**Background**

A toy distributor needs a battery-driven walking humanoid robot for children aged 8 and up. It walks, plays a tune and lights its eyes, and the child poses its arms, hands and helmet. The distributor sells to retail chains that reopen the price every year, so the toy must stay cheap to make for several seasons. The maker is an injection moulder with its own hand assembly.

**Goals**

- Walk forward on its own legs on hard, smooth floors at 15 mm/s or more.
- Run on 4.5 V from common replaceable cells, drawing no more than 1.5 W while walking, for at least one hour a set.
- Stay upright on a slope of 8 degrees, facing up or down.
- Take no harm when a child holds or twists a leg while it walks.
- Arms, hands and helmet stay where the child puts them.

**Constraints**

- Volume: 100,000 a year.
- Cost: at most 5 euros ex works, without cells.
- Size: at most 215 mm high and 80 mm deep with the arms hanging, to fit the shelf tray.
- Mass: at most 300 g with cells.
- Use: dry rooms, handled roughly, never serviced except for new cells.
- Standards: EN 71 and EN IEC 62115. The cells may be reached only with a tool, and no loose screw may come away from their cover.
- Tooling: the moulder's presses take no more than two side slides in a tool.
- Labour: assembly is by hand with screwdrivers, hand presses, cement and soldering irons. There is no plastic welding.

# The design

**What the legs must do**

I plan for 255 g, so the toy weighs 2.5 N. On the 8 degree slope it must push 2.5 × sin 8° = 0.35 N. Friction in the joints will cost more than that, so I allow 40 mN·m at each hip. The hard case is a child gripping a leg. Whatever the child or the motor puts in must then be let go before it strips the gears.

**Walking without balancing**

A true walker stands on one foot at a time. It must lean from side to side, which adds a second movement to each leg. Driven wheels in the boots avoid that, but need a motor and gears in each boot, or a shaft through two moving joints. At 5 euros I want one motor and no wires in the limbs.

So both feet stay on the floor and shuffle. One motor swings the thighs in opposite phase. Each boot's front wheel rolls forward only: it holds while its leg pushes back, and rolls while its leg comes forward.

A stiff leg would tilt its sole by the swing of 12.6 degrees and lift one of two axles 45.2 mm apart by 9.8 mm. Each leg therefore has a knee, and a link parallel to the thigh keeps the sole level. Hip to knee is 29 mm, as is the link.

**Stride and speed**

Two cranks of 2.5 mm radius, half a turn apart, run in slotted levers 11.5 mm above the hips. The swing is asin(2.5/11.5) = 12.6 degrees each way, and each leg's stroke is 2 × 29 × sin 12.6° = 12.6 mm. One turn gives 25 mm. The ratchet has 16 teeth on a 13 mm wheel, so up to 2.6 mm of each stroke is lost finding a tooth. That leaves about 20 mm a turn, and 60 rpm gives about 20 mm/s.

**Motor, gears and a clutch that lets go**

A 130-size motor turns at 7,000 rpm under load. Three stages of up to 3.6:1 reach only 47:1, which would shake the legs at 150 rpm. Four stages (8:24, 9:30, 10:36 and 11:35) give 114.5:1 and 61 rpm.

At 0.47 mN·m and an assumed efficiency of 65%, the crank gets 0.47 × 114.5 × 0.65 = 35 mN·m. The crank pins stand 9 and 14 mm from the hip at mid stroke, so two hips at 40 mN·m need 40 × 2.5/9 + 40 × 2.5/14 = 18 mN·m.

With its shaft, the motor is 36.5 mm long. Laid across, it does not fit the waist, which is 31 mm wide inside, and in the chest it would take the sound board's place. It stands upright, and a crown gear turns the drive.

The motor could stall at about 0.19 N·m at the crank, and a twisted leg could load the teeth harder still. The output gear is therefore loose on its shaft and drives through six face teeth with 45 degree flanks, held shut by a coil spring. I estimate slip at 0.12 N·m, between 0.09 and 0.14. The last gear's teeth then carry up to 0.14/0.00875 = 16 N; their strength under repeated slips has still to be worked out.

Gears, cranks, levers, links, wheels and pawls are moulded acetal, which runs well on steel and needs no machining. Gears and leg pivots are greased with 0.1 mm of play. Wheels and pawls run dry and looser.

**Feet that grip one way**

A TPE tyre gives the front wheel its hold. Its pawl falls by its own weight, which saves a spring in each boot. The rear wheel is plain acetal.

I estimate the centre of mass at 100 mm up, near the middle. Eight degrees moves its line by 14 mm. The rear axle lies 21.2 mm behind the middle and the front axle 24 mm ahead. Both arms held straight back add up to 2 × 18 × 50/255 = 7 mm, which leaves nothing at the rear for play.

**Cells behind the gearbox**

Three AA cells side by side need 43.5 mm, or 46.7 mm with walls, and the chest is under 45 mm high from belt to neck. Three AAA cells need a bay of 31.8 mm, and lie across the back. At 0.3 A I expect over two hours from them.

Their door hooks under a keeper at one end. At the other, an M2.5 screw runs in a brass insert, and a nylon washer keeps it in the door.

**Shells split through their joints**

Skins are ABS, mostly 1.6 mm thick, with 2 degrees of draft on their curved sides. At 100,000 a year moulds pay for themselves, and trim moulded in blue saves painting. Torso, head and arms are split into halves along their joint axes or close to them, so holes for shafts become notches at the parting. Thighs and boots are split across theirs, so those holes draw straight. Neither needs slides, though the grooves on the toes take one in each boot half. The straight sides of the notches at hips, knees and wheels lean 4 degrees, because cavity and core shut on each other there. Helmet, claw, cannon and ear caps use two slides each, the limit.

Hip levers, cranks, wheels, pawls and the discs at knee and ankle serve both sides, which saves moulds.

**Joints that stay put**

Plain plastic friction changes with every small error in two mouldings. Each shoulder and wrist instead has a flanged journal that squeezes a 16 × 2 mm O-ring to 1.5 mm. I estimate that it holds 0.05 to 0.08 N·m; an arm of 18 g with its centre at most 50 mm out needs no more than 9 mN·m. Smaller rings under the ear caps brake the helmet.

**Wires that never cross a joint**

The board, speaker, switch and cells all sit in the back shell. Three plugs with 4, 2 and 3 poles cannot be swapped. The leads of cells and speaker run in clips in the back shell, and hoods on the gearbox keep the wires off the cranks. A resettable fuse and a guard against reversed cells protect the rail. The speaker takes at most 0.08² × 32 = 0.2 W of its 0.25 W.

**Putting it together**

- Pins and rods are pressed into the right gearbox half. Crank shaft, gears and motor follow, and the left half closes over them.
- Each leg is built up in its open outer boot, then screwed to its hip lever.
- Gearbox with legs, head and arms go into the back shell, the plugs go in, and the front shell goes on last with no lead on it.
- The helmet goes on and its ear caps snap in, then cells and door follow. Only the door is opened in use.

**Check against the brief**

- Speed, 15 mm/s: about 20 by calculation; to be tested.
- Supply, 4.5 V: met with three cells.
- Power, 1.5 W: 0.3 A × 4.5 V = 1.35 W by estimate; to be tested.
- One hour a set: to be tested.
- Slope of 8 degrees: likely missed facing up with both arms straight back, so weight must come lower or heels and rear axles move back; then to be tested, with the arms in several poses.
- Held leg: at mid stroke the clutch should slip below motor stall. Toward the ends of the swing the crank nears dead centre, where the clutch no longer limits the load on lever and crank pin; to be tested there, once lever, pin and rod are sized for the pull and twist of a child's hand.
- Poses that stay: to be tested, the helmet above all.
- Height, 215 mm: met with 195 mm.
- Depth, 80 mm: 70 mm with the feet side by side, but 70 + 12.6 = 83 mm if it stops at full stride, which misses. Each toy is therefore switched off with its feet side by side before it is packed. One foot may stand up to 10 mm ahead, as 70 + 10 = 80 mm still fits.
- Mass: 255 g by estimate; to be weighed.
- Standards: the door needs a tool and keeps its screw by a 5 mm washer behind a 2.9 mm hole, met. The rest is to be tested.
- Slides and hand assembly: met, with two slides at most and only screws, presses, snaps, cement and solder.
- Rough use: missed, as the hips are not made for a fall onto one boot.
- No service: not shown; the buyer must name the hours of play, and gears, clutch and dry wheels must outlast them in a wear test.
- Cost: not costed; pieces, bought parts, moulds and assembly time must be priced against the 5 euros before release. One motor, weight-driven pawls, shared pieces and unpainted trim serve it.

The hips are not made for a fall from a table onto one boot, where 0.255 × 9.81 × 0.75 = 1.9 J meets one lever. A toy that is handled roughly and never repaired must survive this, so before release the hip levers must be strengthened, together with the rod and the pelvis walls that back them, and the toy must pass drops onto one boot. How far boot, leg and hip give in the fall has to be worked out first, since that sets the force: 5 mm would mean 1.9/0.005 = 380 N on average. The sizes of levers, rod and walls follow from it. A thicker rod alone is no way out, because the pinion that turns on it has only 0.8 mm of acetal left under its teeth, and a 4 mm rod would leave 0.3 mm. The model still lacks this strengthening of levers, rod and walls.

I accept some other weak spots. The soles stand only 1.5 mm off the floor, so carpet stops the toy. Play in the leg pivots lets the body pitch by an estimated 2.5 degrees. The pawls work only with the robot upright.

design.py (build123d, millimetres) builds the pieces and their assembly, and ends with product, the parts list, where each made piece names the folder of its shop programs. Part 1 of 3:

FILE: design.py
"""Walking toy robot, 195 mm: one motor shuffles two boots over one-way wheels; arms, hands and helmet are set by hand."""
import math
from bisect import bisect
from functools import cache
from itertools import accumulate

from build123d import *

# Most pieces lie as in their moulds: X and Y in the parting, Z along the pull.
# Torso and head: X across, Y height, Z forward. Legs and drive: X rearward, Y height, Z to the left. Arms: X outward, Y up the forearm, Z forward.


def tan(degrees):
    return math.tan(math.radians(degrees))


def polar(r, degrees, about=(0, 0)):
    return (about[0] + r * math.cos(math.radians(degrees)), about[1] + r * math.sin(math.radians(degrees)))


def stack(*rows):
    """Level sections: height, from X, to X, top Z, bottom Z, fullness above and below (2 is an ellipse, 4 nearly square)."""
    return tuple((x0, y, x1, y, *rest) for y, x0, x1, *rest in rows)


def centred(*rows):
    """Level sections about X = 0: height, half width, and the rest as for stack."""
    return stack(*((y, -half, half, *rest) for y, half, *rest in rows))


def paired(*points):
    """A whole outline from its half at +X."""
    return (*points, *((-p[0], *p[1:]) for p in reversed(points) if p[0]))


WALL = 1.6
DRAFT, TAPER = 2, 0.8  # degrees on skins, and on bosses and ribs
SHUT_OFF = 4  # degrees on the sides of notches, where cavity and core shut on each other
RIB = 1.15
CEMENT = 0.06  # gap under cemented trim
TIGHT = 0.06  # press fits
PIN_TIGHT, ROD_TIGHT, SLIP = 0.03, 0.04, 0.1  # steel pins and rods: pressed into one half of the gearbox, sliding into the other
LINK_SLIP = 0.15  # the link rod carries no gear, so it has more room
CLOSE = 0.1  # bearings of the gears and pivots of the legs, greased
RUN = 0.15  # wheels on their axles and the helmet on its pivots, dry
PLAY = 0.2  # between mouldings that move
LEAD = 0.3  # chamfers on pegs, pins and bores
SCAR = 0.6  # room for the scar of a gate

# Tapping screws and their bosses
SCREW_D, PILOT_D, CLEAR_D = 2.3, 1.8, 2.5
BOSS_D, WELL_D, SPIGOT = 4.4, 4.9, 1
SEAT = SPIGOT + WALL  # from the parting to a screw's head
PEG_D, PEG_POST_D, CORE_D = 2.4, 3.2, 1.4  # CORE_D: the pin that hollows a boss beyond its hole

# Axes
LEG_X = 26
HIP = (-8, 91)
KNEE = (-9, 62)
ANKLE = (1, 25.5)
SHOULDER = (45.3, 140)
SHOULDER_DROOP = 28
ARM_SWING = 26
FOREARM_ANGLE = 55  # to the shoulder's axis
ARM_ROOT = (-7, 13, 6)  # the shoulder, seen from the elbow
WRIST = -48.5
EAR_Z = 172.6

# Partings: (Y, Z) at both ends of their step
FLAT = ((0, 0), (1, 0))
WAIST_STEP = 4
TORSO_PARTING = ((100, WAIST_STEP), (112, 0))
ARM_PARTING = ((-9, 0), (3, ARM_ROOT[2]))

# Skins; end faces lean 1 degree for draft
TRUNK = centred((74.5, 2.5, 8, -1, 2.4, 2.4), (75.5, 7, 13, -6, 2.4, 2.5), (77.5, 11.7, 17.5, -10, 2.8, 3), (80.5, 16.7, 20, -13, 3.8, 3.8),
                (84, 17.1, 21, -14.5, 4.6, 4.2), (92, 17.1, 22, -15.3, 4.8, 4.2), (102, 17.1, 22, -15.3, 4.4, 3.8),
                (110, 17.7, 21.8, -14.6, 3.2, 3), (117, 24.6, 24.3, -16.3, 2.6, 2.5), (124, 28.9, 26.2, -18.3, 2.6, 2.6),
                (132, 29.3, 27.3, -19.3, 2.8, 2.8), (140, 29, 27, -19.3, 2.8, 2.8), (147, 27, 23.7, -18.3, 2.8, 2.8),
                (152, 24, 18.7, -16.3, 2.8, 2.8), (155, 20.8, 13.7, -13.5, 2.8, 2.8))
BELT = centred((100.8, 22.7, 23.6, -17, 3.2, 3.1), (104, 22, 23.6, -17, 3.2, 3.1), (107.7, 21, 23.5, -16.9, 3.3, 3.2))
BELT_RIM = centred((106, 20, 22.9, -16, 3.4, 3.3), (110.4, 19.6, 22.9, -15.8, 3.3, 3.1))
YOKE = ((16, 131, 16, 152.5, 11, -11, 2.2, 2.2), (23, 127, 23, 157.7, 16, -15.5, 2.2, 2.2), (30, 124.4, 30, 162, 19.3, -19, 2.2, 2.2),
        (34, 125.4, 34, 163, 19.5, -19, 2.2, 2.2))
PAULDRON = ((30, 123.2, 30, 163, 20.2, -20, 2.2, 2.2), (32, 122.8, 38, 165.8, 21.3, -21, 2.3, 2.3), (33.8, 122.7, 46, 165.4, 21.3, -21, 2.3, 2.3),
            (35.6, 123.2, 52, 161.8, 19.8, -19.6, 2.3, 2.3),
            (*polar(-17, 90 - SHOULDER_DROOP, SHOULDER), *polar(19, 90 - SHOULDER_DROOP, SHOULDER), 16.8, -16.8, 2.2, 2.2))
ARM_SEAT = polar(-WALL, -SHOULDER_DROOP, SHOULDER)
PAULDRON_ROOM = ((31.6, 124.7, 31.6, 162, 18.8, -18.6, 2.2, 2.2), (32.7, 124.5, 38.4, 164.2, 19.7, -19.4, 2.3, 2.3),
                 (33.9, 124.5, 45.4, 163.8, 19.7, -19.4, 2.3, 2.3),
                 (35, 125, 50.5, 160.9, 18.4, -18.2, 2.3, 2.3),
                 (*polar(-16, 90 - SHOULDER_DROOP, ARM_SEAT), *polar(18.1, 90 - SHOULDER_DROOP, ARM_SEAT), 16, -16, 2.2, 2.2))
SKULL = centred((161.5, 13.8, 18.7, -13.8, 2.2, 2.2), (166, 15.8, 19.5, -15.5, 2.2, 2.2), (172, 16.8, 19.7, -17, 2.2, 2.2),
                (178, 16.8, 19, -17, 2.2, 2.2), (184, 15, 16.3, -14.8, 2.2, 2.2),
                (188.3, 11, 11.7, -10.8, 2.2, 2.2), (190.7, 6.3, 6.3, -6, 2.1, 2.1), (191.5, 2, 2, -2, 2, 2))
NECK = centred((155.1, 10.8, 11.5, -11, 2, 2), (157.5, 11.4, 11.3, -11.4, 2, 2), (161.5, 13.2, 11.3, -13, 2, 2), (166.5, 14.4, 11.5, -13.4, 2, 2))
NECK_STUB = centred((150, 7.5, 6.5, -6.5, 4, 4), (160, 7.5, 6.5, -6.5, 4, 4))
NECK_FLANGE = centred((151.6, 9.5, 8.5, -8.5, 4, 4), (153.25, 9.5, 8.5, -8.5, 4, 4))
HELMET = centred((177.3, 19.9, 23, -20.3, 2.3, 2.3), (181, 19.7, 22.4, -19.8, 2.3, 2.3), (186, 18.1, 19.4, -17.6, 2.3, 2.3),
                 (190.3, 14, 14.7, -13.5, 2.3, 2.3), (193.3, 7.7, 8.2, -7.7, 2.2, 2.2), (194.6, 2, 2, -2, 2, 2))
UPPER_ARM = ((-11.7, 4.2, -0.3, 20.5, 13.6, -1.8, 2.2, 2.2), (-9.3, 2.2, 2.6, 14.3, 12.4, -3.4, 2.2, 2.2),
             (-7.6, -0.1, 5.4, 6.5, 10.5, -5.2, 2.2, 2.2), (-7.1, -2.7, 7.2, -0.5, 8.8, -6.6, 2.2, 2.2), (-7, -6, 7.5, -6, 8.3, -7, 2.2, 2.2))
ELBOW = centred((-1.2, 8.7, 10.2, -8.4, 2.1, 2.1), (-4, 11.6, 11.7, -11, 2.2, 2.2), (-7, 13.4, 12.7, -12.5, 2.2, 2.2),
                (-12, 14.2, 13.3, -13.3, 2.3, 2.3))
ELBOW_RIB_HALF, ELBOW_RIB_Y, ELBOW_RIB_RISE = 1.4, (-2.1, -7.6), 0.7
FOREARM = centred((-7, 14.3, 13.6, -13.4, 2.3, 2.3), (-11, 15.5, 14.7, -14.5, 2.3, 2.3), (-19, 16.7, 15.8, -15.8, 2.3, 2.3),
                  (-29, 17, 16, -16, 2.3, 2.3), (-36, 16.7, 15.6, -15.6, 2.3, 2.3),
                  (-39.5, 16, 15, -15, 2.3, 2.3), (-41, 14.9, 14, -14, 2.2, 2.2))
CUFF = centred((-37, 14.2, 13.4, -13.4, 2.2, 2.2), (-46.6, 14.4, 13.6, -13.6, 2.2, 2.2), (WRIST, 13.3, 12.6, -12.6, 2.1, 2.1))
CUFF_RING = centred((-42.4, 15.1, 14.1, -14.1, 2.2, 2.2), (-44, 15.8, 14.8, -14.8, 2.2, 2.2), (-46.6, 15.8, 14.8, -14.8, 2.2, 2.2),
                    (-48.2, 14.8, 13.8, -13.8, 2.2, 2.2))
THIGH = stack((63.4, -20.7, 5.7, 10.6, -12.3, 2.8, 2.8), (66, -22, 6.4, 11.8, -13.5, 2.8, 2.8), (71, -21.2, 7.4, 11.8, -13.3, 2.8, 2.8),
              (75, -20, 8.2, 11.6, -11, 2.8, 3), (79, -19, 8.5, 11.1, -8.6, 2.8, 3.6), (86, -17.3, 8, 10.3, -8.3, 2.5, 4.6),
              (92, -16, 5.5, 9.2, -8.2, 2.3, 4.6),
              (96.5, -14.4, 1.2, 7.5, -7.7, 2.3, 3.6), (99.2, -11.6, -2.8, 4.8, -5.2, 2.3, 2.7), (99.9, -9.2, -5.4, 1.9, -1.9, 2, 2))
BOOT = stack((1.5, -39.7, 29, 22.4, -20.2, 2.7, 2.7), (6, -40.7, 29.5, 23.2, -20.9, 2.7, 2.7), (11, -40.3, 28.6, 22.8, -20.4, 2.7, 2.7),
             (16, -38, 26.4, 21.7, -18.9, 2.6, 2.6), (21, -33.7, 24.2, 20.7, -16.9, 2.6, 2.6),
             (25, -28, 22.8, 20.2, -15.6, 2.5, 2.5), (28.5, -22.5, 21.7, 20, -15.1, 2.4, 2.5), (32, -18.2, 20.8, 19.7, -14.9, 2.4, 2.5),
             (37, -16.3, 19.4, 18.5, -14.7, 2.4, 2.5), (43, -17.5, 15.8, 15.2, -14.4, 2.4, 2.6),
             (49, -20.3, 10.5, 12.6, -14, 2.6, 2.7), (55, -23.3, 7.7, 11.8, -13.6, 2.9, 2.9), (58.6, -22.3, 7, 11, -12.8, 3, 3))

# Torso
CHEST_PLATE = paired((3.6, 122.5), (5.4, 127.4), (8.8, 132.2, 5), (9.1, 137, 5), (7, 141.2), (20.8, 150.4), (24.8, 144.6, 8), (26.5, 133.5, 8),
                     (22, 126, 10), (15.3, 120.6, 10), (9.8, 117.4, 5), (6.1, 113, 5), (3, 111.4))
CHEST_PLATE_RISE = 1.1
SHIELD = paired((10.8, 103), (9, 91), (6, 80.4), (0, 78.4))
KEEL = ((80.8, 4.2, 21.6), (84, 5.2, 22.7), (92, 7, 23.7), (101.2, 7.6, 23.6))  # the crease down the shield: height, half width, crest
BUCKLE = paired((3.4, 109.3, 2), (5.3, 106.8, 2), (4.2, 103.6, 3), (0, 100.6, 1.5))
CHEST_BOSS_Z, CHEST_BOSS_D, CHEST_BOSS_SEAT = 134, 10, 27.6
INSERT_AT, INSERT_TILT = (16.4, 139.1, 26.5), (0.43, 0.13, 1)
INSERT = ((2.4, 4.8, 0.7), (-4.1, 0.9, 0.7), (-2.4, -4.8, 0.7), (4, -1.2, 0.7))
CAP_AT, CAP_TILT = (42, 161.4, 0), 25
CAP = ((7.6, 26.2, 7), (7.4, 3, 12), (4.1, -14.5, 6), (-9.6, -14.5, 6), (-8.1, 8.4), (-7.9, 26.2, 7))  # its tail is short and straight below
CAP_EYE = (0, 4, -20)  # the cap's edge converges on this point
TRIM_T, CAP_DOME = 1.1, 1
TORSO_SCREWS = tuple((s * x, y) for x, y in ((16.6, 116.2), (36.5, 155.5)) for s in (1, -1))
PELVIS_PEG = (0, 77.4)
SPEAKER_Z, SPEAKER_D, SPEAKER_SEAT, SPEAKER_TAG = 94.5, 27, -17.4, (10, 3, 2.6)
SPEAKER_WALL = 1.2  # the speaker finds its middle in the housing's rounded corner
SPEAKER_TURN = 120  # its tags and leads lie behind the gearbox
WIRE_D, SPEAKER_CLIP, CLIP_X = 1, (-5.8, 109), 14.5  # slits in the back's ribs grip the leads
CRADLE, CRADLE_TOP = (122.6, 143), -7  # ribs that take the gearbox

# Battery bay for three AAA cells (IEC R03, 10.5 x 44.5) and switch
CELL_D, CELL_L, CELL_PITCH, VOLTS = 10.3, 44.3, 10.6, 4.5
BAY_Z, BAY_FLOOR, BAY_RIM, BAY_HALF = 137.1, -13.1, -23.9, 24.9
BAY_H, BAY_ROUND, BAY_WALL = 3 * CELL_PITCH, 0.5, 0.8 * WALL
CELL_Y = 18.5
CELL_SPRING_L, CELL_SPRING_FREE, CELL_SPRING_D, CELL_SPRING_WIRE, CELL_SPRING_COILS = 3.4, 6.4, 6, 0.5, 2.5
CONTACT_X, CONTACT_T, CONTACT_H = (CELL_L + CELL_SPRING_L) / 2, 0.3, 10.5
CONTACT_GAP, TAG_W, TAG_L, TAG_HOLE, LIP_T, LIP_H = 0.7, 3.2, 5, 1, 0.6, 4.5
BRIDGE_W, END_CONTACT_W = 2 * CELL_PITCH - CONTACT_GAP, CELL_PITCH - CONTACT_GAP
DOOR_SCREW, DOOR_SCREW_D, DOOR_SCREW_L, DOOR_EAR_D, DOOR_EAR_T = (30.2, BAY_Z), 2.5, 6, 7.6, 1.3
INSERT_D, INSERT_L, RETAINER_D, RETAINER_T = 3.5, 4, 5, 0.6  # the screw runs in a brass insert, and a washer on its thread keeps it in the door
RETAINER_SEAT = BAY_RIM + RETAINER_T + 0.1
KEEPER_X, KEEPER_WALL, HOOK_W, HOOK_L = -27, 1.3, 10, 2  # the door's other end slides under a keeper
SWITCH_Z, SWITCH_SEAT, SWITCH_PITCH, SWITCH_TRAVEL, SWITCH_PLATE = 114.4, -20.3, 15, 3, 0.4
SWITCH_BOX = paired((12.1, 108.6, 2.5), (12.1, BAY_Z - BAY_H / 2 - 0.5))
SWITCH_PIN = (3, 7.2)  # pitch and length
SWITCH_SCREW_D, SWITCH_PILOT_D, KNOB_W, KNOB_L = 1.7, 1.3, 3, 7

# Boards
BOARD_T = 1.2
SOUND_AT, SOUND_REST = (-23, 137.3, -5.5), (-12.2, 136.8, RIB, 28)  # on the floor of the battery bay, beside the gearbox
SOUND_PLAN = ((12, 15), (-9.5, 15), (-12, 13), (-12, -8.5), (-1.5, -8.5, 1), (-1.5, -15), (12, -15))
SOUND_HOLES = ((2, 11.3), (2, -11.3))
SOCKET_X, SOCKET_PITCH, SOCKET_HOLE, SOCKET_H, PLUG_H = 7.3, 2, 0.75, 6, 8  # JST PH
SOCKETS = {"harness": (-8.6, 4), "motor": (0.4, 2), "eyes": (8.4, 3)}  # Y and poles; no two plugs are alike
EYE_AT, EYE_SIZE, EYE_X, LED_PITCH, LED_HOLE = (0, 175.4, 7), (24, 10), 6, 2.54, 0.9
EYE_PAD, PAD_HOLE = (10.2, -3.3), 0.85

# Head
WINDOW = paired((0, 165.7), (5, 165.7, 8), (10.2, 168.2, 5), (12.4, 172.5, 8), (12.6, 179, 5), (9.5, 183, 6), (0, 184.2))
VISOR_BACK = 10.5
CHIN_GUARD = paired((4.7, 161.9), (3.2, 169.4, 0.4))
CHEEK = paired((0, 164.6), (5.4, 164.6, 9), (11.1, 167.4, 6), (13.6, 172.3, 9), (13.8, 179.2, 6), (10.2, 183.9, 7), (0, 185.2))  # the visor's bevel as a sunk border
BROW = paired((11.6, 176), (11.4, 177.9), (9.8, 180.4, 3), (5.5, 182.4, 12), (0, 182.7))
CREST_HALF, CREST_RISE = 12, 0.4
BROW_BEAD_W, BROW_BEAD_RISE = 1.1, 0.7
EAR_X, EAR_D, EAR_T, EAR_CAP_D = 17.8, 14, 2.7, 9.6
EAR_PIVOT_D, EAR_STEM_D, EAR_CORD, EAR_RING_GAP = 5, 3.6, 1.5, 1.1  # an O-ring 5 x 1.5 of 50 Shore A under each cap brakes the helmet
EAR_CATCH_X, EAR_BARB, EAR_BARB_L, EAR_SLIT = 13.3, 0.4, 1.4, 1.1  # the cap's split stem snaps behind a seat in both head shells
HELMET_LIFT = 67  # until its rim meets the nape
HEAD_SCREW, HEAD_PEG = (0, 166.6), (0, 188)
HELMET_STOP = (191.85, 192.6)  # a lug in the crown meets a ridge on the skull between these heights

# Shoulders and wrists: a flanged journal, braked by a greased O-ring 16 x 2 of 50 Shore A, squeezed by a quarter: 0.05 to 0.08 N m
JOURNAL_D, FLANGE_D, FLANGE_T, RING_CORD, RING_GAP = 16, 20.6, 2, 2, 1.5
FLANGE_Z, RING_Z = -WALL - RING_GAP, -WALL - RING_GAP / 2  # from the face that the journal passes
RAMP, RAMP_L = 0.7, 2  # the shells' edges wedge the ring flat as they close
ARM_DISC_D = 22
ARM_SCREWS = ((0, -12), (0, -34))
ARM_BOSS_Y, ARM_BOSS_D, ARM_BOSS_X = -24, 10.5, 19.2
RIB_PLAN = paired((4.2, -10.4), (4.3, -15.6), (5.3, -16.6), (5.4, -26, 9), (4.4, -43.2, 3), (2.3, -46.8))
RIB_SIDE = ((-9, 16), (-16, 17.2, 9), (-26, 18, 30), (-44, 15.9, 4), (-48, 14.2), (-48, 10), (-9, 10))
RIB_CREST = paired((4.3, -16.2), (4.7, -17.6, 2), (4.7, -24.5, 5), (3.2, -28.5, 3), (3.3, -42.6, 1), (2.2, -44))
RIB_PAD = paired((1.6, -31.5), (2.4, -32.7), (2.4, -41), (1.6, -42.2))
RIB_PEGS = ((0, -19.5), (0, -27.5))
CANNON_D, CANNON_L, BARRELS, BARREL_R, MUZZLE = 20, 6.3, 5, 5.8, 11.3
CLAW_HALF, FINGER_W = 8.8, 4.4
PALM = ((-11, 0), (-11, -3), (-4.4, -5.2), (4, -13.5), (9.5, -12.5), (12, -7.5, 3), (10.7, 0))
FINGER = ((8.6, -9.5), (7.4, -17), (0.5, -21), (-5, -22.8))
THUMB = ((-4.5, -0.5), (-11.5, -0.5), (-15.6, -5.5, 2), (-16.2, -12, 2), (-13.5, -18, 1), (-8.3, -15.8, 1), (-9.2, -9.8), (-5.5, -5.5))
THUMB_TIP = ((-9.6, -10.4, 1), (-14, -10.4, 1), (-15.2, -12.6, 1), (-13.2, -17.2, 1), (-9, -15.4, 1))
HAND_PLATES = (((1.6, -0.5), (10.2, -0.5), (11.3, -7.3), (6.2, -8)), ((-3.8, -0.5), (0.9, -0.5), (5.3, -8.1), (3.9, -12.9), (-3.8, -5.4)))
HAND_POCKETS = (((-3.4, -2, 0.6), (4.4, -11.3, 0.6), (8.8, -10.6, 0.6), (9.8, -7, 1), (9, -2, 0.6)),
                ((-7.8, -2.6, 0.6), (-11, -2.6, 0.6), (-13.9, -6.3, 1), (-14.4, -11.8, 1), (-12.6, -15.6, 0.5), (-10.2, -14.6, 0.5),
                 (-10.9, -9.3, 1)))

# Gear train of module 0.5: 8:24 crown, 9:30, 10:36, 11:35, in all 114.5:1
# Contact ratios are 1.4, and stay above 1.05 with all play taken up (0.19 between two pins, 0.16 at the output gear)
MODULE, SHIFT, BACKLASH = 0.5, 0.45, 0.08
PINION_TIP, WHEEL_TIP, MOTOR_TIP = 0.9, 1.05, 0.8  # addenda, in modules
MOTOR_TEETH, CROWN_TEETH, CROWN_PINION, SECOND_TEETH, SECOND_PINION, THIRD_TEETH, THIRD_PINION, OUTPUT_TEETH = 8, 24, 9, 30, 10, 36, 11, 35
STAGE = MODULE * (THIRD_PINION + OUTPUT_TEETH) / 2
SECOND_WAY, CROWN_WAY = 27, 87
CRANK = polar(STAGE, 90, HIP)
SECOND = polar(MODULE * (SECOND_PINION + THIRD_TEETH) / 2, SECOND_WAY, HIP)
CROWN = polar(MODULE * (CROWN_PINION + SECOND_TEETH) / 2, CROWN_WAY, SECOND)
MOTOR_FACE = CROWN[1] + 13.2  # 130-size motor: can 20 x 15 x 25, shaft 2
MOTOR_L, MOTOR_D, MOTOR_FLATS, MOTOR_SHAFT_D = 25, 20, 15, 2
MOTOR_TAG = (11.3, 2 - MOTOR_L)
PINION_FACE, PINION_HUB_D, PINION_L, PINION_TIGHT = 3.4, 5.4, 7.1, 0.06  # only the motor pinion's hub grips the shaft
PINION_BAND = 0.035  # its bore is held to this either way, so that every pinion grips
CASE_IN, CASE_WALL, CASE_ROUND = 8, 1.3, 0.65  # CASE_ROUND: where the walls meet the floor, inside
CASE_OUT, HUB_END = CASE_IN + CASE_WALL, CASE_IN - PLAY
SECOND_FOOT, THIRD_TOP = -1, 6  # these gears end in their wheel's side, and run on a boss of the case that leaves the gate's scar free
CASE_TOP = MOTOR_FACE + MOTOR_L + 0.1
CASE = ((-17.9, 81.1, 9.9), (10.45, 81.1, 5), (10.45, CASE_TOP), (-12.4, CASE_TOP, 2), (-12.4, 119, 3), (-17.9, 109, 6))
CASE_SCREWS = ((6.9, 85.4), (-8.4, 115.6), (-8.8, 140.9))
CASE_JOINT = 6.5  # where the screw bosses meet
PIN_D, GEAR_PIN_L, HIP_ROD_D, HIP_ROD_L, LINK_ROD_D, LINK_ROD_L = 2, 21.6, 3, 43, 2.5, 55
PIN_BOSS, HIP_BOSS, SHAFT_GUIDE = 11.9, 10.7, (6.4, 7.5)  # how far the case's bosses reach
HOOD_R, HOOD_WAYS, HOOD_TOP = 19, (60, 76, 92, 108), 13.8  # a hood on each side parts crank and lever from the leads above
HEX, ODD_FLAT = 3, 0.4  # one flat of each hexagon lies deeper, so a crank goes on one way only
HEX_CORNERS, SHAFT_D, KNURL = 3.5, 3.6, (-7.5, 3.6)  # the crank shaft: hexagons for the cranks, a knurl under clutch and spring seat
CRANK_R, CRANK_D, CRANK_PIN_D, CRANK_HUB_D, CRANK_FACE, SHAFT_HALF = 2.5, 9, 3.4, 5.4, 11.7, 10.8
OUTPUT_Z, OUTPUT_RIM, DOGS, DOG_H, DOG_FLANK = -6.6, (-7.6, -4.9), 6, 0.6, 45
CLUTCH_D, CLUTCH_HUB_D, SEAT_HUB_L, CRANK_FOOT = 10, 5.3, 2.8, 7.7
SPRING_Z, SPRING_L, SPRING_FREE, SPRING_D, SPRING_WIRE, SPRING_COILS = -3.4, 5.8, 8.1, 7.2, 0.8, 2.5
HIP_SWING = math.degrees(math.asin(CRANK_R / STAGE))

# Legs
LEVER_T, LEVER_W, LEVER_L, LEVER_HUB_D, KEY, THIGH_SEAT = 2.2, 9.6, 13.2, 9, (6, 7.4), -8.5
LEVER_COLLAR = 14.9  # the pelvis wall keeps the lever on its rod, and backs its hub when the leg is forced sideways
HIP_JOINT = 2.6  # how far the lever's key enters the outer thigh
LINK_OFFSET = (10, -6.5)
LINK_TOP, LINK_FOOT = ((p[0] + LINK_OFFSET[0], p[1] + LINK_OFFSET[1]) for p in (HIP, KNEE))
LINK_POST_D, LINK_EYE_D, LINK_HUB, LINK_W = 3.3, 5.8, 3, 3
LINK_SLEEVE_D, LINK_SLEEVE = 4.6, -8  # the link's upper eye reaches out through the thigh's inner wall
LINK_CHAMFER = 1  # the eye's closed end clears the thigh's rear wall when the leg is forward
TONGUE, TONGUE_HALF = ((-19.5, 67.5), (-19.5, 56, 5), (-4, 56, 5), (-4, 67.5)), 5
KNEE_GAP = TONGUE_HALF + PLAY
THIGH_PLATE = ((-7.4, 71.6, 3.2), (1.8, 70.4, 3.6), (5, 81, 12), (3, 90.4, 2.6), (-3, 90.4, 2.4), (-6.6, 81, 12))
THIGH_PLATE_RISE = 1.3
VENT_AT, VENT_RIM, VENT_DEPTH, VENT_SLOTS, VENT_PITCH, VENT_SLOT = (-1, 80.5), 1.7, 0.35, 7, 2, (4.6, 1)
THIGH_PEG = (-15, 73)
KNEE_D, KNEE_FACE, KNEE_EAR_T, KNEE_DISC_T = 15, {1: 13, -1: -15}, 3.9, 2.1
ANKLE_D, ANKLE_FACE, ANKLE_DISC_T = 19, {1: 19.7, -1: -14.6}, 3.6
DISC_SPIGOT_D, KNEE_TUBE_D = 7, 7.4
HIP_WELL, HIP_WELL_D = (HIP[0] - 1.6, HIP[1]), 8
BOOT_SCREWS = ((-31, 15.3), (10.5, 40))
INSTEP = ((-23, 27.5), (-19.3, 34.2, 0.6), (-15, 34.6), (-15, 27.5))
INSTEP_STEP = ((-22, 27.9), (-18.8, 33.4), (-15.5, 33.7), (-15.5, 27.9))
TOE_GROOVES, TOE_GROOVE_W, TOE_GROOVE_DEPTH = {1: (4.4, 10.9), -1: (3.2, 8.4)}, 3.1, 0.65
BAND_LOW = ((-31, 31), (-29.8, 22), (-27.5, 16), (-24.2, 13.6), (-21, 14.3), (-16, 12.4), (-13.3, 9.7), (-4, 11.2), (7, 12.4))
BAND_HIGH = ((7, 16.4), (-8, 17.2), (-13.5, 17.4), (-18, 19.7), (-23.6, 23.3), (-24.3, 31))
BAND_SEAM = (0.4, 0.2)  # the boot's seam runs on across the band: width and depth
BAND_PEG = (-27.4, 23)
WHEEL_D, REAR_WHEEL_D, REAR_TREAD, WHEEL_HALF, AXLE_L, TYRE_T = 13, 12, 3, 6, 24, 1.4
FRONT_AXLE, REAR_AXLE, PAWL_PIN, PAWL_STOP = (-24, WHEEL_D / 2), (21.2, REAR_WHEEL_D / 2), (-13.5, 13.5), (-17.5, 21)
RATCHET_TEETH, RATCHET_R, RATCHET_ROOT, RATCHET_Z, PAWL_WAY, PAWL_LIFT = 16, 5.4, 4.5, (2.5, 5.5), 75, 20
PAWL_FIT = 0.25  # loose on its pin, and never greased
PAWL_Z = RATCHET_Z[0] + 0.8  # its nose falls clear of the wheel's flange at either end of their play
PAWL_WEIGHT = ((0.5, 1.6), (-4, 3.6, 2), (-11.8, 3.6, 0.8), (-11.8, 0.3, 0.8), (-4.5, 0.3, 2), (0.5, -1.4))


def level(parting, y):
    """Z of a parting at Y."""
    (y0, z0), (y1, z1) = parting
    return z0 + (z1 - z0) * min(max((y - y0) / (y1 - y0), 0), 1)


def blend(rows):
    """The section at any distance along the rows, on faired curves that never overshoot them, and the whole distance."""
    steps = [max(math.dist(a[:2], b[:2]), math.dist(a[2:4], b[2:4]), abs(a[4] - b[4]), abs(a[5] - b[5])) for a, b in zip(rows, rows[1:])]
    rates = [[(v - u) / h for u, v in zip(a, b)] for a, b, h in zip(rows, rows[1:], steps)]
    slopes = [rates[0], *([2 * p * q / (p + q) if p * q > 0 else 0 for p, q in zip(a, b)] for a, b in zip(rates, rates[1:])), rates[-1]]
    run = [0, *accumulate(steps)]

    def through(s):
        k = min(max(bisect(run, s) - 1, 0), len(steps) - 1)
        h = steps[k]
        t = min(max((s - run[k]) / h, 0), 1)
        over = s - run[k] - t * h
        return [(1 + 2 * t) * (1 - t) ** 2 * a + t * (1 - t) ** 2 * h * p + t * t * (3 - 2 * t) * b + t * t * (t - 1) * h * q + over * (q if t else p)
                for a, b, p, q in zip(rows[k], rows[k + 1], slopes[k], slopes[k + 1])]

    @cache
    def row(s):
        reach = max(min(1.6, s / 2, (run[-1] - s) / 2), 0)
        return [sum(v) / 5 for v in zip(*(through(s + k * reach) for k in range(-2, 3)))]
    return row, run[-1]


@cache
def hull(rows, side, grow=0.0, parting=FLAT):
    """A smooth, drafted solid through rows (rim point X, Y, opposite rim point X, Y, top Z, bottom Z, fullness above, below), grown all round by grow.
    side 1 or -1: the half above or below the parting, running a little past it; 0: the whole."""
    row, length = blend(rows)
    middle = lambda r: Vector((r[0] + r[2]) / 2, (r[1] + r[3]) / 2)
    hand = math.copysign(1, Vector(rows[0][2] - rows[0][0], rows[0][3] - rows[0][1]).cross(middle(rows[1]) - middle(rows[0])).Z)
    onward = lambda r: Vector(r[1] - r[3], r[2] - r[0]).normalized() * hand

    def point(s, turn):
        r, c, rise = row(s), math.cos(turn), math.sin(turn)
        way = side or math.copysign(1, rise)
        top, n = (r[4], r[6]) if way > 0 else (r[5], r[7])
        full = (abs(c) ** n + abs(rise) ** n) ** (-1 / n)
        a, b = (Vector(x, y, level(parting, y)) for x, y in (r[:2], r[2:4]))
        foot = (a + b) / 2 + (a - b) / 2 * c * full
        high = (top - foot.Z) * rise * full * way * (side or 1)
        lean, t = tan(DRAFT) * high * way, min(max(s / length, 0), 1)
        return foot + Vector(0, 0, high) - (a - b).normalized() * lean * c * full + onward(r) * lean / 2 * ((1 - t) ** 4 - t ** 4)

    def normal(s, turn):
        return (point(s + 0.2, turn) - point(s - 0.2, turn)).cross(point(s, turn + 0.02) - point(s, turn - 0.02)).normalized() * hand * -(side or 1)

    turns = [math.pi * k / 14 for k in (range(-1, 16) if side else range(28))]
    count, lines = min(max(round(length / 3.2), 4), 32), []
    for turn in turns:
        ends = []
        for s, out in ((0, -1), (length, 1)):
            r = row(s)
            corner = normal(s, turn).dot(onward(r)) * out
            ends.append(s + out * grow * math.sqrt((1 - corner) / (1 + corner)))
        line = [point(s := ends[0] + (ends[1] - ends[0]) * k / count, turn) + normal(s, turn) * grow for k in range(count + 1)]
        for k, r, out in ((0, rows[0], -1), (-1, rows[-1], 1)):
            face = (onward(r) * out + Vector(0, 0, side * tan(DRAFT) / 2)).normalized()
            line[k] -= face * ((line[k] - middle(r) - Vector(0, 0, level(parting, middle(r).Y))).dot(face) - grow)
        lines.append(line)
    wires = []
    for ring in zip(*lines):
        arch = Edge.make_spline(list(ring), periodic=not side, parameters=list(range(len(ring) + (not side))))
        wires.append(Wire([arch, Edge.make_line(ring[-1], ring[0])] if side else [arch]))
    return Solid.make_loft(wires)


def beyond(parting, side, past=0.0):
    """All that lies across the parting from the half on that side."""
    (y0, z0), (y1, z1) = parting
    path = [(-300, z0), *(((y0, z0), (y1, z1)) if z0 != z1 else ()), (300, z1)]
    rim = Wire.make_polygon([(-300, y, z + side * past) for y, z in path] + [(-300, 300, -side * 99), (-300, -300, -side * 99)])
    return Solid.extrude(Face(rim), (600, 0, 0))


def between(rows, others, part):
    """Rows that lie this part of the way from the first to the others."""
    return tuple(tuple(u + (v - u) * part for u, v in zip(a, b)) for a, b in zip(rows, others))


def across(rows):
    """The same rows on the other side of X = 0."""
    return tuple((-r[0], r[1], -r[2], *r[3:]) for r in rows)


def segments(points):
    """Start, middle and end of each line and arc through corners (X, Y), or (X, Y, radius) where they are rounded."""
    area = sum(a[0] * b[1] - a[1] * b[0] for a, b in zip(points, (*points[1:], points[0])))
    corners = [(Vector(p[:2]), p[2] if len(p) > 2 else 0) for p in (points if area > 0 else points[::-1])]
    arcs, out = [], []
    for (a, _), (b, r), (c, _) in zip(corners[-1:] + corners, corners, corners[1:] + corners[:1]):
        u, v = (a - b).normalized(), (c - b).normalized()
        half = math.acos(max(u.dot(v), -1)) / 2
        arcs.append((b + u * r / math.tan(half), b + (u + v).normalized() * (r / math.sin(half) - r) if r else b, b + v * r / math.tan(half)))
    for arc, onward in zip(arcs, arcs[1:] + arcs[:1]):
        out += [arc, (arc[2], (arc[2] + onward[0]) / 2, onward[0])]
    return [s for s in out if (s[0] - s[2]).length > 1e-6]


def outline(points):
    """A flat face through such corners."""
    face = Face(Wire([Edge.make_line(a, c) if (a + c - b * 2).length < 1e-9 else Edge.make_three_point_arc(a, b, c) for a, b, c in segments(points)]))
    return face if face.normal_at().Z > 0 else -face


def widened(points, by):
    """The corners of an outline that lies so far outside this one."""
    area = sum(a[0] * b[1] - a[1] * b[0] for a, b in zip(points, (*points[1:], points[0])))
    out = []
    for a, b, c in zip((points[-1], *points), points, (*points[1:], points[0])):
        u, v = (Vector(q[1] - p[1], p[0] - q[0]).normalized() * math.copysign(1, area) for p, q in ((a, b), (b, c)))
        move = (u + v) * (by / (1 + u.dot(v)))
        radius = max(b[2] + by * math.copysign(1, u.cross(v).Z * area), 0.3) if len(b) > 2 else 0
        out.append((b[0] + move.X, b[1] + move.Y, *((radius,) if radius else ())))
    return out


def oblong(x, y, w, h, r=0.0):
    """The corners of a rectangle about its middle."""
    return [(x + i * w / 2, y + j * h / 2, *((r,) if r else ())) for i, j in ((-1, -1), (1, -1), (1, 1), (-1, 1))]


def prism(points, z0, z1, draft=1.0):
    """An outline at z0, extruded to z1; it narrows on the way, or widens if the draft is negative."""
    way = math.copysign(1, z1 - z0)
    solid = Solid.extrude(outline(points).translate((0, 0, z0)), (0, 0, z1 - z0))
    walls = [f for f in solid.faces() if abs(f.normal_at().Z) < 0.5]
    return solid.draft(walls, Plane((0, 0, z0), z_dir=(0, 0, way)), draft) if draft else solid


def rounded(solid, way, radius):
    """A solid with the edges of its farthest face along that way rounded."""
    return solid.fillet(radius, max(solid.faces(), key=lambda f: f.center().dot(Vector(way))).edges()) if radius > 0 else solid


def cove(start, end, radius):
    """A round in the corner between a level floor and a wall; the wall stands on the left of the way from start to end."""
    along, leg, sunk = Vector(end) - Vector(start), radius + 0.1, -0.02
    section = ((0.4, -0.4), (0.4, leg), (0, leg), (0, sunk, radius), (-leg, sunk), (-leg, -0.4))
    return Plane(start, x_dir=Vector(0, 0, 1).cross(along), z_dir=along) * prism(section, 0, along.length, 0)


def footing(at, z0, z1):
    return Plane((*at[:2], z0), x_dir=(1, 0, 0), z_dir=(0, 0, math.copysign(1, z1 - z0)))


def post(at, d, z0, z1, draft=0.0):
    """A round of diameter d at z0 that widens by its draft toward z1."""
    foot, high = footing(at, z0, z1), abs(z1 - z0)
    return Solid.make_cone(d / 2, d / 2 + high * tan(draft), high, foot) if draft else Solid.make_cylinder(d / 2, high, foot)


def half_section(profile):
    """A face to revolve about Z, through corners (radius, height) or (radius, height, fillet)."""
    return Plane.XZ * outline(profile)


def turned(profile, at=Plane.XY):
    return at * Solid.revolve(half_section(profile), 360, Axis.Z)


def peg(at, root, tip, d=PEG_D):
    r, high = d / 2, abs(tip - root)
    return turned(((0, 0), (r, 0), (r, high - LEAD), (r - LEAD, high), (0, high)), footing(at, root, tip))


def stud(at, d, tip, root):
    """A drafted pivot with a lead-in, d across at its tip."""
    r, high = d / 2, abs(root - tip)
    return turned(((0, 0), (r - LEAD, 0), (r + LEAD * tan(TAPER), LEAD), (r + high * tan(TAPER), high), (0, high)), footing(at, tip, root))


def bore(at, d, mouth, end, draft=0.65):
    """A hole with a lead-in, d across at 3 mm from its mouth."""
    r, deep = lambda z: d / 2 - (z - 3) * tan(draft), abs(end - mouth)
    return turned(((0, -0.05), (r(LEAD) + LEAD + 0.05, -0.05), (r(LEAD), LEAD), (r(deep), deep), (0, deep)), footing(at, mouth, end))


def axis_plane(origin, way):
    """A plane whose Z is a way in the parting, with its X pointing below the parting."""
    return Plane(origin, x_dir=(0, 0, -1), z_dir=(*way, 0))


def well(at, side, grow=0.0, floor=SEAT, d=WELL_D):
    """The hollow in which a screw's head sinks; shrunk skins wrap it in a wall."""
    return post(at, d - 1.7 * grow, side * (floor + grow * floor / WALL), side * 40, TAPER)


def well_holes(at, play=CLOSE):
    """The shank's hole in a well's floor, and the seat for the other half's boss; seats that lie far apart need more play."""
    return [post(at, CLEAR_D, 1, -4), post(at, BOSS_D + play, -SPIGOT, 1, TAPER)]


def boss(at):
    """A screw boss of an upper half; its spigot passes the parting."""
    return post(at, BOSS_D, -SPIGOT, 40, TAPER)


def wall_level(room, at, side=1):
    """Z of the wall on which a boss stands; the boss is cored so far."""
    reach = lambda spot: max(side * p.Z for p, _ in room.find_intersection_points(Axis((*spot, 0), (0, 0, 1))))
    return side * min(reach(polar(CORE_D / 2, turn, at)) for turn in range(45, 360, 90))


def pilot(at, room):
    return bore(at, PILOT_D, -SPIGOT, wall_level(room, at))


def ring_ramps():
    """Lead-ins on the inner face of a journal's wall: round the notch, and along the parting."""
    r, inner, half = (JOURNAL_D + PLAY) / 2, -WALL - 0.3, FLANGE_D / 2 + 0.3
    ramp = ((0, RAMP - WALL), (-RAMP_L, -WALL), (-RAMP_L - 0.3, inner), (RAMP_L + 0.3, inner), (RAMP_L, -WALL))
    return [turned(((0, inner), (r + RAMP + 0.3, inner), (r - 0.05, RAMP - WALL + 0.05), (0, RAMP - WALL + 0.05))), Plane.XZ * prism(ramp, -half, half, 0)]


def relief(rows, rise, points, parting=FLAT, bevel=0.9):
    """A patch with a bevelled edge that stands so far proud of a skin's upper half."""
    base, raised = hull(rows, 1, 0.0, parting), hull(rows, 1, rise, parting)
    foot, top = segments(widened(points, bevel / 2)), segments(widened(points, -bevel / 2))
    on = lambda skin, lift: cache(lambda x, y: max(p.Z for p, _ in skin.find_intersection_points(Axis((x, y, 0), (0, 0, 1)))) + lift)
    ring = lambda plan, z: Wire([Edge.make_spline([(p.X, p.Y, z(round(p.X, 4), round(p.Y, 4))) for p in s], parameters=[0, 1, 2]) for s in plan])
    return raised & Solid.make_loft([ring(foot, lambda x, y: 1), ring(foot, on(base, -0.3)), ring(top, on(raised, 0.3)), ring(top, lambda x, y: 40)],
                                    ruled=True)


def shell(skin, room, side, parting=FLAT, ribs=()):
    """A half shell: the skin less its room and all across the parting, with ribs and bosses left standing."""
    void = room.fuse(beyond(parting, side))
    return skin.cut(void.cut(*ribs) if ribs else void)


# Torso
SHOULDERS = [axis_plane((s * SHOULDER[0], SHOULDER[1], 0), (s, -tan(SHOULDER_DROOP))) for s in (1, -1)]
HIP_Z, LINK_Z = -HIP[0], -LINK_TOP[0]
PACK = oblong(0, BAY_Z, 2 * BAY_HALF + 2 * WALL, BAY_H + 2 * WALL, 2.8)


def bay(grow=0.0):
    """The cells' hollow, which the cavity forms."""
    hollow = prism(widened(oblong(0, BAY_Z, 2 * BAY_HALF, BAY_H, 0.6), -grow), BAY_FLOOR - grow * BAY_WALL / WALL, -40, -TAPER)
    return hollow if grow else rounded(hollow, (0, 0, 1), BAY_ROUND)


@cache
def torso_form(side, grow=0.0):
    """Trunk, belt and shoulders in one; the back carries battery pack, switch box and speaker housing."""
    pauldron = between(PAULDRON, PAULDRON_ROOM, -grow / WALL)
    with BuildPart() as form:
        add([hull(rows, side, grow, TORSO_PARTING) for rows in (TRUNK, BELT)])
        add([hull(rows, side, grow) for rows in (YOKE, across(YOKE))])
        add([hull(rows, side) for rows in (pauldron, across(pauldron))])
        if side < 0:
            add(prism(widened(PACK, grow), BAY_RIM - grow, 2, -TAPER))
            inside, thin = -grow - WALL / 2, SPEAKER_WALL / WALL
            add(rounded(prism(widened(SWITCH_BOX, grow), BAY_RIM - WALL - grow, 2, -TAPER), (0, 0, -1), inside))
            housing = post((0, SPEAKER_Z), SPEAKER_D + 0.2 + 2 * (WALL + grow * thin), SPEAKER_SEAT - WALL - grow, 2, TAPER)
            add(rounded(housing, (0, 0, -1), inside * thin))
            add([bay(grow), *(well(at, side, grow) for at in TORSO_SCREWS)], mode=Mode.SUBTRACT)
    return form.part


def side_slot(y, z, d, side):
    """A notch through both pelvis walls, from the parting to a shaft at Z."""
    end, deep = d / 2 * tan(45 - SHUT_OFF / 2), 12
    mouth = end + (deep + d / 2) * tan(SHUT_OFF)
    face = outline(((y - mouth, z - side * deep), (y - end, z + side * d / 2, d / 2 - 0.1), (y + end, z + side * d / 2, d / 2 - 0.1),
                    (y + mouth, z - side * deep)))
    return [Solid.extrude(Plane.YZ.offset(s * 14) * face, (s * 5, 0, 0)) for s in (1, -1)]


def notch(plan, side, deep):
    """A notch from the parting, with leaning sides; the plan is that of its far end."""
    return prism(plan, side * deep, -side, -SHUT_OFF)


def torso_openings(side, more=0.0):
    """Notches at the parting for the neck, both arms, both caps' pegs, and the hip levers and link rod; the left one of each pair comes first."""
    shaft = side_slot(HIP[1], HIP_Z, LEVER_HUB_D + PLAY + 2 * more, side)
    if side < 0:
        shaft += side_slot(LINK_TOP[1], LINK_Z, LINK_ROD_D + 0.3 + 2 * more, side)
    pegs = [oblong(s * CAP_AT[0], CAP_AT[1] + 4, PEG_D + 0.1 + 2 * more, 5.8 + more) for s in (1, -1)]
    return [hull(NECK_STUB, 0, 0.1 + more), *(at * post((0, 0), JOURNAL_D + PLAY + 2 * more, -3, 1 + more) for at in SHOULDERS),
            *(notch(plan, side, (4.2 if side > 0 else 1) + more) for plan in pegs), *shaft]


def insert_plate(points, low, high):
    """A slab between two levels over the chest's slanted pad, about the insert's middle."""
    pad = Plane((0, 0, 0), z_dir=INSERT_TILT)
    return prism(widened(points, 0.15), -8, 6).split(pad.offset(high), Keep.BOTTOM).split(pad.offset(low), Keep.TOP)


def make_torso_front():
    case_front, flank = -CASE[3][0] + CASE_WALL + 0.05, CASE_OUT + 0.15 + RIB / 2
    with BuildPart() as skin:
        add(torso_form(1))
        add(hull(BELT_RIM, 1, 0.0, TORSO_PARTING))
        add(relief(TRUNK, CHEST_PLATE_RISE, CHEST_PLATE, TORSO_PARTING, 1.3))
        add(relief(TRUNK, 1.1, SHIELD, TORSO_PARTING, 1.8))
        add(Solid.make_loft([Wire.make_polygon([(-half, y, top - 0.9), (0, y, top), (half, y, top - 0.9)]) for y, half, top in KEEL]))
        add(prism(widened(BUCKLE, 0.5), 22.3, 24.8, 20))
        add(post((0, CHEST_BOSS_Z), CHEST_BOSS_D + 0.2, CHEST_BOSS_SEAT, 25, 2))
        pad = Pos(*INSERT_AT) * insert_plate(widened(INSERT, 0.9), -4, 0)
        add([pad, pad.mirror(Plane.YZ)])
    room = torso_form(1, -WALL)
    ribs = [*(boss(at) for at in TORSO_SCREWS), post(PELVIS_PEG, BOSS_D, WAIST_STEP, 30, TAPER),
            *(prism(oblong(s * flank, y, RIB, 4), z, 40, -TAPER) for s in (1, -1) for y, z in ((114, 12), (145, 11.5))),  # they flank the gearbox
            *(Pos(*at) * Rot(0, 0, math.copysign(45, at[0])) * prism(oblong(0, -3, 1.6, 6), 0, 40, -TAPER) for at in TORSO_SCREWS[:2]),  # webs
            prism(oblong(0, 143.6, RIB, 5.6), case_front, 40, -TAPER),
            prism(oblong(0, CASE_TOP + CASE_WALL + 5.1, RIB + 0.2, 10), 9, 40, -TAPER)]  # this web sets the torso on the gearbox
    with BuildPart() as front:
        add(shell(skin.part, room, 1, TORSO_PARTING, ribs))
        add(torso_openings(1), mode=Mode.SUBTRACT)
        add([at * ramp for at in SHOULDERS for ramp in ring_ramps()], mode=Mode.SUBTRACT)
        add([*(pilot(at, room) for at in TORSO_SCREWS), post(PELVIS_PEG, PEG_D + PLAY, 0, WAIST_STEP + 6),
             *(post(at, PEG_D + 0.1, 20, 35) for at in ((0, CHEST_BOSS_Z), INSERT_AT, (-INSERT_AT[0], INSERT_AT[1])))], mode=Mode.SUBTRACT)
    return front.part


def tag_slots():
    """The end contacts' tags pass through the bay's floor."""
    return [prism(oblong(s * (BAY_HALF - 0.95), BAY_Z - s * CELL_PITCH, 1.1, TAG_W + 0.8), BAY_FLOOR - 0.001, BAY_FLOOR + 3, 0) for s in (1, -1)]


def keeper_plan(near, far, width):
    """An outline between two distances from the keeper's mouth."""
    return oblong(KEEPER_X - (near + far) / 2, BAY_Z, far - near, width)


def keeper_hollow(more=0.0):
    """Room for the door's hook; the core forms it from inside."""
    return prism(widened(keeper_plan(-0.1, HOOK_L + 0.6, HOOK_W + 0.6), more), BAY_RIM - WALL - 0.1 - more, -12, -TAPER)

def make_torso_back():
    """Carries all the electrics and the gearbox, so that the front goes on last, with no lead on it."""
    board_bosses = [(SOUND_AT[0] + x, SOUND_AT[1] + y) for x, y in SOUND_HOLES]
    floor, flank, keeper = BAY_FLOOR + 0.5, CASE_OUT + 0.2, (HOOK_L + 0.6 + KEEPER_WALL, HOOK_W + 0.6 + 2 * KEEPER_WALL)
    switch_bosses = [(s * SWITCH_PITCH / 2, SWITCH_Z) for s in (1, -1)]
    with BuildPart() as skin:
        add(torso_form(-1))
        add(hull(BELT_RIM, -1, 0.0, TORSO_PARTING))
        r = DOOR_EAR_D / 2 - PLAY
        add(prism([(x, BAY_Z + y, *edge) for x, y, *edge in ((26, -r), (DOOR_SCREW[0] + r, -r, r - 0.1), (DOOR_SCREW[0] + r, r, r - 0.1), (26, r))],
                  BAY_RIM, -13, -1))
        add([prism(keeper_plan(0, *keeper), BAY_RIM - WALL - 0.1 - KEEPER_WALL, -13, -1),
             prism(keeper_plan(-1, 1, keeper[1] - 0.4), BAY_RIM, -13, -1)])
    ribs = [*(post(at, 4, SWITCH_SEAT, -40, 1) for at in switch_bosses), post(PELVIS_PEG, PEG_POST_D, WAIST_STEP, -30, TAPER)]
    with BuildPart() as back:
        add(shell(skin.part, torso_form(-1, -WALL), -1, TORSO_PARTING, ribs))
        add(peg(PELVIS_PEG, WAIST_STEP - 1, WAIST_STEP + 2.5))
        for s in (1, -1):  # each contact stands between pads and lips; the lips are lower than a cell's pip (0.8 at least)
            lip, edge = s * (CONTACT_X - 0.02 - LIP_T / 2), BAY_Z - s * CELL_PITCH / 2
            lips = [oblong(lip, y, LIP_T, w) for y, w in ((BAY_Z - BAY_H / 2, 2.6), (edge, 3.4), (BAY_Z + BAY_H / 2, 2.6))]
            add([prism(plan, BAY_FLOOR + 0.3, BAY_FLOOR - LIP_H, 0.6) for plan in lips])
            grips = [oblong(s * (CONTACT_X + 0.6), edge, 2, 2 * CONTACT_GAP - 0.1)]
            grips += [oblong(s * (CONTACT_X + CONTACT_T + 0.72), BAY_Z + k * CELL_PITCH + (3.1 if k == -s else 0), 1.4, 1.6) for k in (-1, 0, 1)]
            add([prism(grip, BAY_FLOOR + 0.3, BAY_RIM + 3, TAPER) for grip in grips])
        add([*(post(at, BOSS_D, SOUND_AT[2], floor, TAPER) for at in board_bosses),
             prism(oblong(*SOUND_REST), SOUND_AT[2], floor, -TAPER)])
        deck, top, rest = BAY_FLOOR + BAY_WALL, TRUNK[-1][1] - WALL - 0.15, widened(oblong(*SOUND_REST), 0.05)
        add([cove((1.2 - BAY_HALF, top, deck), (BAY_HALF - 1.2, top, deck), WALL / 2),  # rounds on the back of the bay: at the top wall and the rest
             *(cove((*rest[k], deck), (*rest[(k + 1) % 4], deck), WALL / 4) for k in (1, 3))])
        for s in (1, -1):  # the cradle; its lower ribs run on as wire clips
            add([prism(oblong(s * (flank + long / 2), y, long, RIB), CRADLE_TOP, floor, -TAPER) for y, long in zip(CRADLE, (7.5, 3))])
            add(prism(oblong(s * CLIP_X, CRADLE[0], WIRE_D, 2), CRADLE_TOP - 3.3, 0, -TAPER), mode=Mode.SUBTRACT)
        add(prism(oblong(*SPEAKER_CLIP, 2 * WIRE_D, 5), -15, 0, -TAPER), mode=Mode.SUBTRACT)
        add(torso_openings(-1), mode=Mode.SUBTRACT)
        add([at * ramp for at in SHOULDERS for ramp in ring_ramps()], mode=Mode.SUBTRACT)
        add([*(hole for at in TORSO_SCREWS for hole in well_holes(at, PLAY)), *tag_slots(), keeper_hollow(),
             post(DOOR_SCREW, RETAINER_D + 0.4, RETAINER_SEAT, BAY_RIM - 1, 2), post(DOOR_SCREW, INSERT_D, BAY_RIM, RETAINER_SEAT + INSERT_L + 1.2),
             *(bore(at, PILOT_D, SOUND_AT[2], BAY_FLOOR + 1.3) for at in board_bosses),
             *(bore(at, SWITCH_PILOT_D, SWITCH_SEAT, SWITCH_SEAT - 4.2) for at in switch_bosses)], mode=Mode.SUBTRACT)
        with BuildSketch(Plane.XY.offset(BAY_RIM + 0.5)), Locations((0, SWITCH_Z)):
            RectangleRounded(KNOB_W + SWITCH_TRAVEL + 1, KNOB_W + 1, 0.5)
        extrude(amount=-3, mode=Mode.SUBTRACT)
        with BuildSketch(Plane.XY.offset(SPEAKER_SEAT + 0.5)), Locations((0, SPEAKER_Z)):
            Circle(1)
            for ring in (1, 2):
                with PolarLocations(4.5 * ring, 6 * ring):
                    Circle(1)
        extrude(amount=-3, mode=Mode.SUBTRACT)
    return back.part


def make_battery_door():
    """Hooks under the keeper; its one screw stays in the ear, and lifts the door as it is undone."""
    ear, tip = (DOOR_SCREW[0], 0), KEEPER_X - HOOK_L
    with BuildPart() as door:
        with BuildSketch():
            RectangleRounded(2 * BAY_HALF + 2 * WALL, BAY_H + 2 * WALL, 2.8)
            with Locations((ear[0] / 2, 0)):
                SlotCenterToCenter(ear[0], DOOR_EAR_D)
            with Locations((tip / 2, 0)):
                Rectangle(-tip, HOOK_W)
            with Locations((0, SWITCH_BOX[1][1] - BAY_Z - 1)):
                Rectangle(2 * (SWITCH_BOX[1][0] + HOOK_L + 0.4), 2.3, mode=Mode.SUBTRACT)
            with Locations(ear):
                Circle(DOOR_SCREW_D / 2 + 0.2, mode=Mode.SUBTRACT)
        extrude(amount=-WALL)
        chamfer(door.edges().group_by(Axis.X)[0].sort_by(Axis.Z)[0], 0.6)
        with BuildSketch(), GridLocations(0, BAY_H - 1.3, 1, 2):  # locating ribs
            Rectangle(2 * (BAY_HALF - HOOK_L - 2), RIB)
        extrude(amount=1.1, taper=3)
        add(post(ear, 2 * DOOR_SCREW_D + 0.5, -DOOR_EAR_T, -WALL - 1), mode=Mode.SUBTRACT)
    return door.part


def make_chest_boss():
    with BuildPart() as dome:
        with BuildSketch(Plane.XZ):
            with BuildLine():
                Polyline((0, 3.1), (0, -2), (PEG_D / 2 - 0.3, -2), (PEG_D / 2, -1.7), (PEG_D / 2, 0), (CHEST_BOSS_D / 2, 0),
                         (CHEST_BOSS_D / 2 - 0.1, 0.9))
                TangentArc((0, 3.1), (CHEST_BOSS_D / 2 - 0.1, 0.9), tangent=(1, 0))
            make_face()
        revolve(axis=Axis.Z)
    return dome.part


def make_chest_insert_left():
    with BuildPart() as tile:
        add(insert_plate(INSERT, CEMENT, CEMENT + TRIM_T))
        add(peg((0, 0), 0.65, -2.6))
    return tile.part


def make_chest_insert_right():
    return mirror(make_chest_insert_left(), Plane.YZ)


CAP_PLANE = Plane(CAP_AT, x_dir=(-1, 0, 0), z_dir=(0, 1, tan(CAP_TILT)))


def cap_layer(grow, rows=PAULDRON):
    return CAP_PLANE.to_local_coords(hull(rows, 0, grow))


def cap_dome():
    """The cap's outer face: the shoulder's skin, swollen along the cap's middle."""
    rows = (*PAULDRON[:2], *between(PAULDRON[1:2], PAULDRON[2:3], 0.5), *PAULDRON[2:])
    swell = [k * CAP_DOME for k in (-0.8, 0.5, 1.2, 0.6, -0.6, -0.6)]
    return cap_layer(CEMENT + TRIM_T, tuple((*r[:3], r[3] + up, r[4] + up / 2, r[5] - up / 2 - 3, r[6], r[7] + 0.4) for r, up in zip(rows, swell)))


def back_shell_way():
    """The room that the back shell sweeps as it is drawn off."""
    crest = (hull(PAULDRON, 0, CEMENT) & Face.make_rect(400, 400, Plane.XY.offset(0.2))).faces()[0]
    return CAP_PLANE.to_local_coords(Solid.extrude(crest, (0, 0, -30)))


def make_shoulder_cap_left():
    """Cemented to the front shell only; the back shell slides out from under its tail."""
    rim = outline(CAP).translate((0, 0, 8)).outer_wire()
    with BuildPart() as cap:
        add(cap_dome() & Solid.make_loft([rim.scale(k, about=CAP_EYE) for k in (1.2, 0.3)], ruled=True))
        add(cap_layer(CEMENT) - peg((0, 0), 9, 2.6), mode=Mode.SUBTRACT)
        add(back_shell_way() - peg((0, 0), 9, 2.6), mode=Mode.SUBTRACT)
    return cap.part


def make_shoulder_cap_right():
    return mirror(make_shoulder_cap_left(), Plane.YZ)


# Head
EARS = [axis_plane((0, EAR_Z, 0), (s, 0)) for s in (1, -1)]


@cache
def head_form(side, grow=0.0):
    with BuildPart() as form:
        add([hull(rows, side, grow) for rows in (SKULL, NECK)])
        add(hull(NECK_STUB, side, grow))
        if side < 0:
            add(well(HEAD_SCREW, side, grow), mode=Mode.SUBTRACT)
    return form.part


def head_openings(more=0.0):
    """Seats for the ear caps, and the wires' way down the neck."""
    return [*(at * post((0, 0), EAR_STEM_D + 0.06 + 2 * more, EAR_CATCH_X - 1, 20) for at in EARS),
            axis_plane((0, 148, 0), (0, 1)) * post((0, 0), 6 + 2 * more, 0, 4.5)]


def head_half(side, ribs, features=()):
    with BuildPart() as skin:
        add(head_form(side))
        add([hull(NECK_FLANGE, side), *features])
        add([at * turned(((0, 14.8), (5.2, 14.8), (5, EAR_X - 0.3), (0, EAR_X - 0.05))) for at in EARS])
    with BuildPart() as half:
        seats = [prism(oblong(s * (EAR_CATCH_X + 2), EAR_Z, 4, EAR_STEM_D + 2.4), 0, side * 20, -TAPER) for s in (1, -1)]
        add(shell(skin.part, head_form(side, -WALL), side, FLAT, [*ribs, *seats]))
        add(head_openings(), mode=Mode.SUBTRACT)
    return half.part


def window(more=0.0):
    """The visor's opening, round the chin guard."""
    return prism(widened(WINDOW, 0.25 + more), 8.5, 25, DRAFT) - prism(widened(CHIN_GUARD, -more), 8, 26, 0.5)


def make_head_front():
    guard = prism(widened(CHIN_GUARD, -0.1), 16, 22.4, DRAFT).split(Plane((0, 165, 21.6), z_dir=(0, 0.15, 1)), Keep.BOTTOM)
    ridge = prism(oblong(0, HELMET_STOP[1] - 1, 4, 2), 0, 1.5)
    with BuildPart() as face:
        add(head_half(1, [boss(HEAD_SCREW), post(HEAD_PEG, BOSS_D, 0, 30, TAPER)], [guard, ridge]))
        add(window() - hull(SKULL, 1, -WALL - 0.3), mode=Mode.SUBTRACT)
        add(prism(CHEEK, 9, 25, -DRAFT) - hull(SKULL, 1, -0.35) - prism(widened(CHIN_GUARD, 0.1), 8, 26, 0), mode=Mode.SUBTRACT)
        room = head_form(1, -WALL)
        add([pilot(HEAD_SCREW, room), post(HEAD_PEG, PEG_D + 0.1, -1, wall_level(room, HEAD_PEG))], mode=Mode.SUBTRACT)
    return face.part


def make_head_back():
    with BuildPart() as back:
        add(head_half(-1, [post(HEAD_PEG, PEG_POST_D, 0, -30, TAPER)]))
        add([peg(HEAD_PEG, -1, 2.5), post(EYE_AT, BOSS_D, EYE_AT[2], -16.1, 0.6)])
        add([*well_holes(HEAD_SCREW), bore(EYE_AT, PILOT_D, EYE_AT[2], 0)], mode=Mode.SUBTRACT)
        add(post(EYE_AT, PILOT_D, -WALL, -20, TAPER), mode=Mode.SUBTRACT)  # the eye post is cored from behind
    return back.part


def make_visor():
    with BuildPart() as visor:
        add(hull(SKULL, 1, -0.5) & prism(widened(WINDOW, 0.08), VISOR_BACK, 25, DRAFT))
        add(hull(SKULL, 1, -WALL - CEMENT) & prism(oblong(0, 183.7, 12, 3), VISOR_BACK, 25))  # tab behind the brow
        add(hull(SKULL, 1, -WALL - 1.3), mode=Mode.SUBTRACT)
        add(prism(widened(CHIN_GUARD, 0.05), 10, 25, -1), mode=Mode.SUBTRACT)
    return visor.part


UPRIGHT = Plane((0, EAR_Z, 0), x_dir=(1, 0, 0), z_dir=(0, 1, 0))  # the helmet's mould
HELMET_RIM = HELMET[0][1] - EAR_Z


def helmet_layer(grow, rows=HELMET):
    return UPRIGHT.to_local_coords(hull(rows, 0, grow))


def brow_notch(more=0.0):
    return Plane.XZ * prism(widened([(p[0], p[1] - EAR_Z, *p[2:]) for p in BROW], more), 10, 30, 0)


def between_ears(wall=WALL):
    return prism(oblong(0, 0, 2 * (EAR_X + 0.15 + WALL - wall), 60), -8, 30, 1)


def helmet_room(wall=WALL):
    """Flat at the ears, open below."""
    return helmet_layer(-wall, (*centred((174.5, 20.1, 23.2, -20.5, 2.3, 2.3)), *HELMET)) & between_ears(wall)
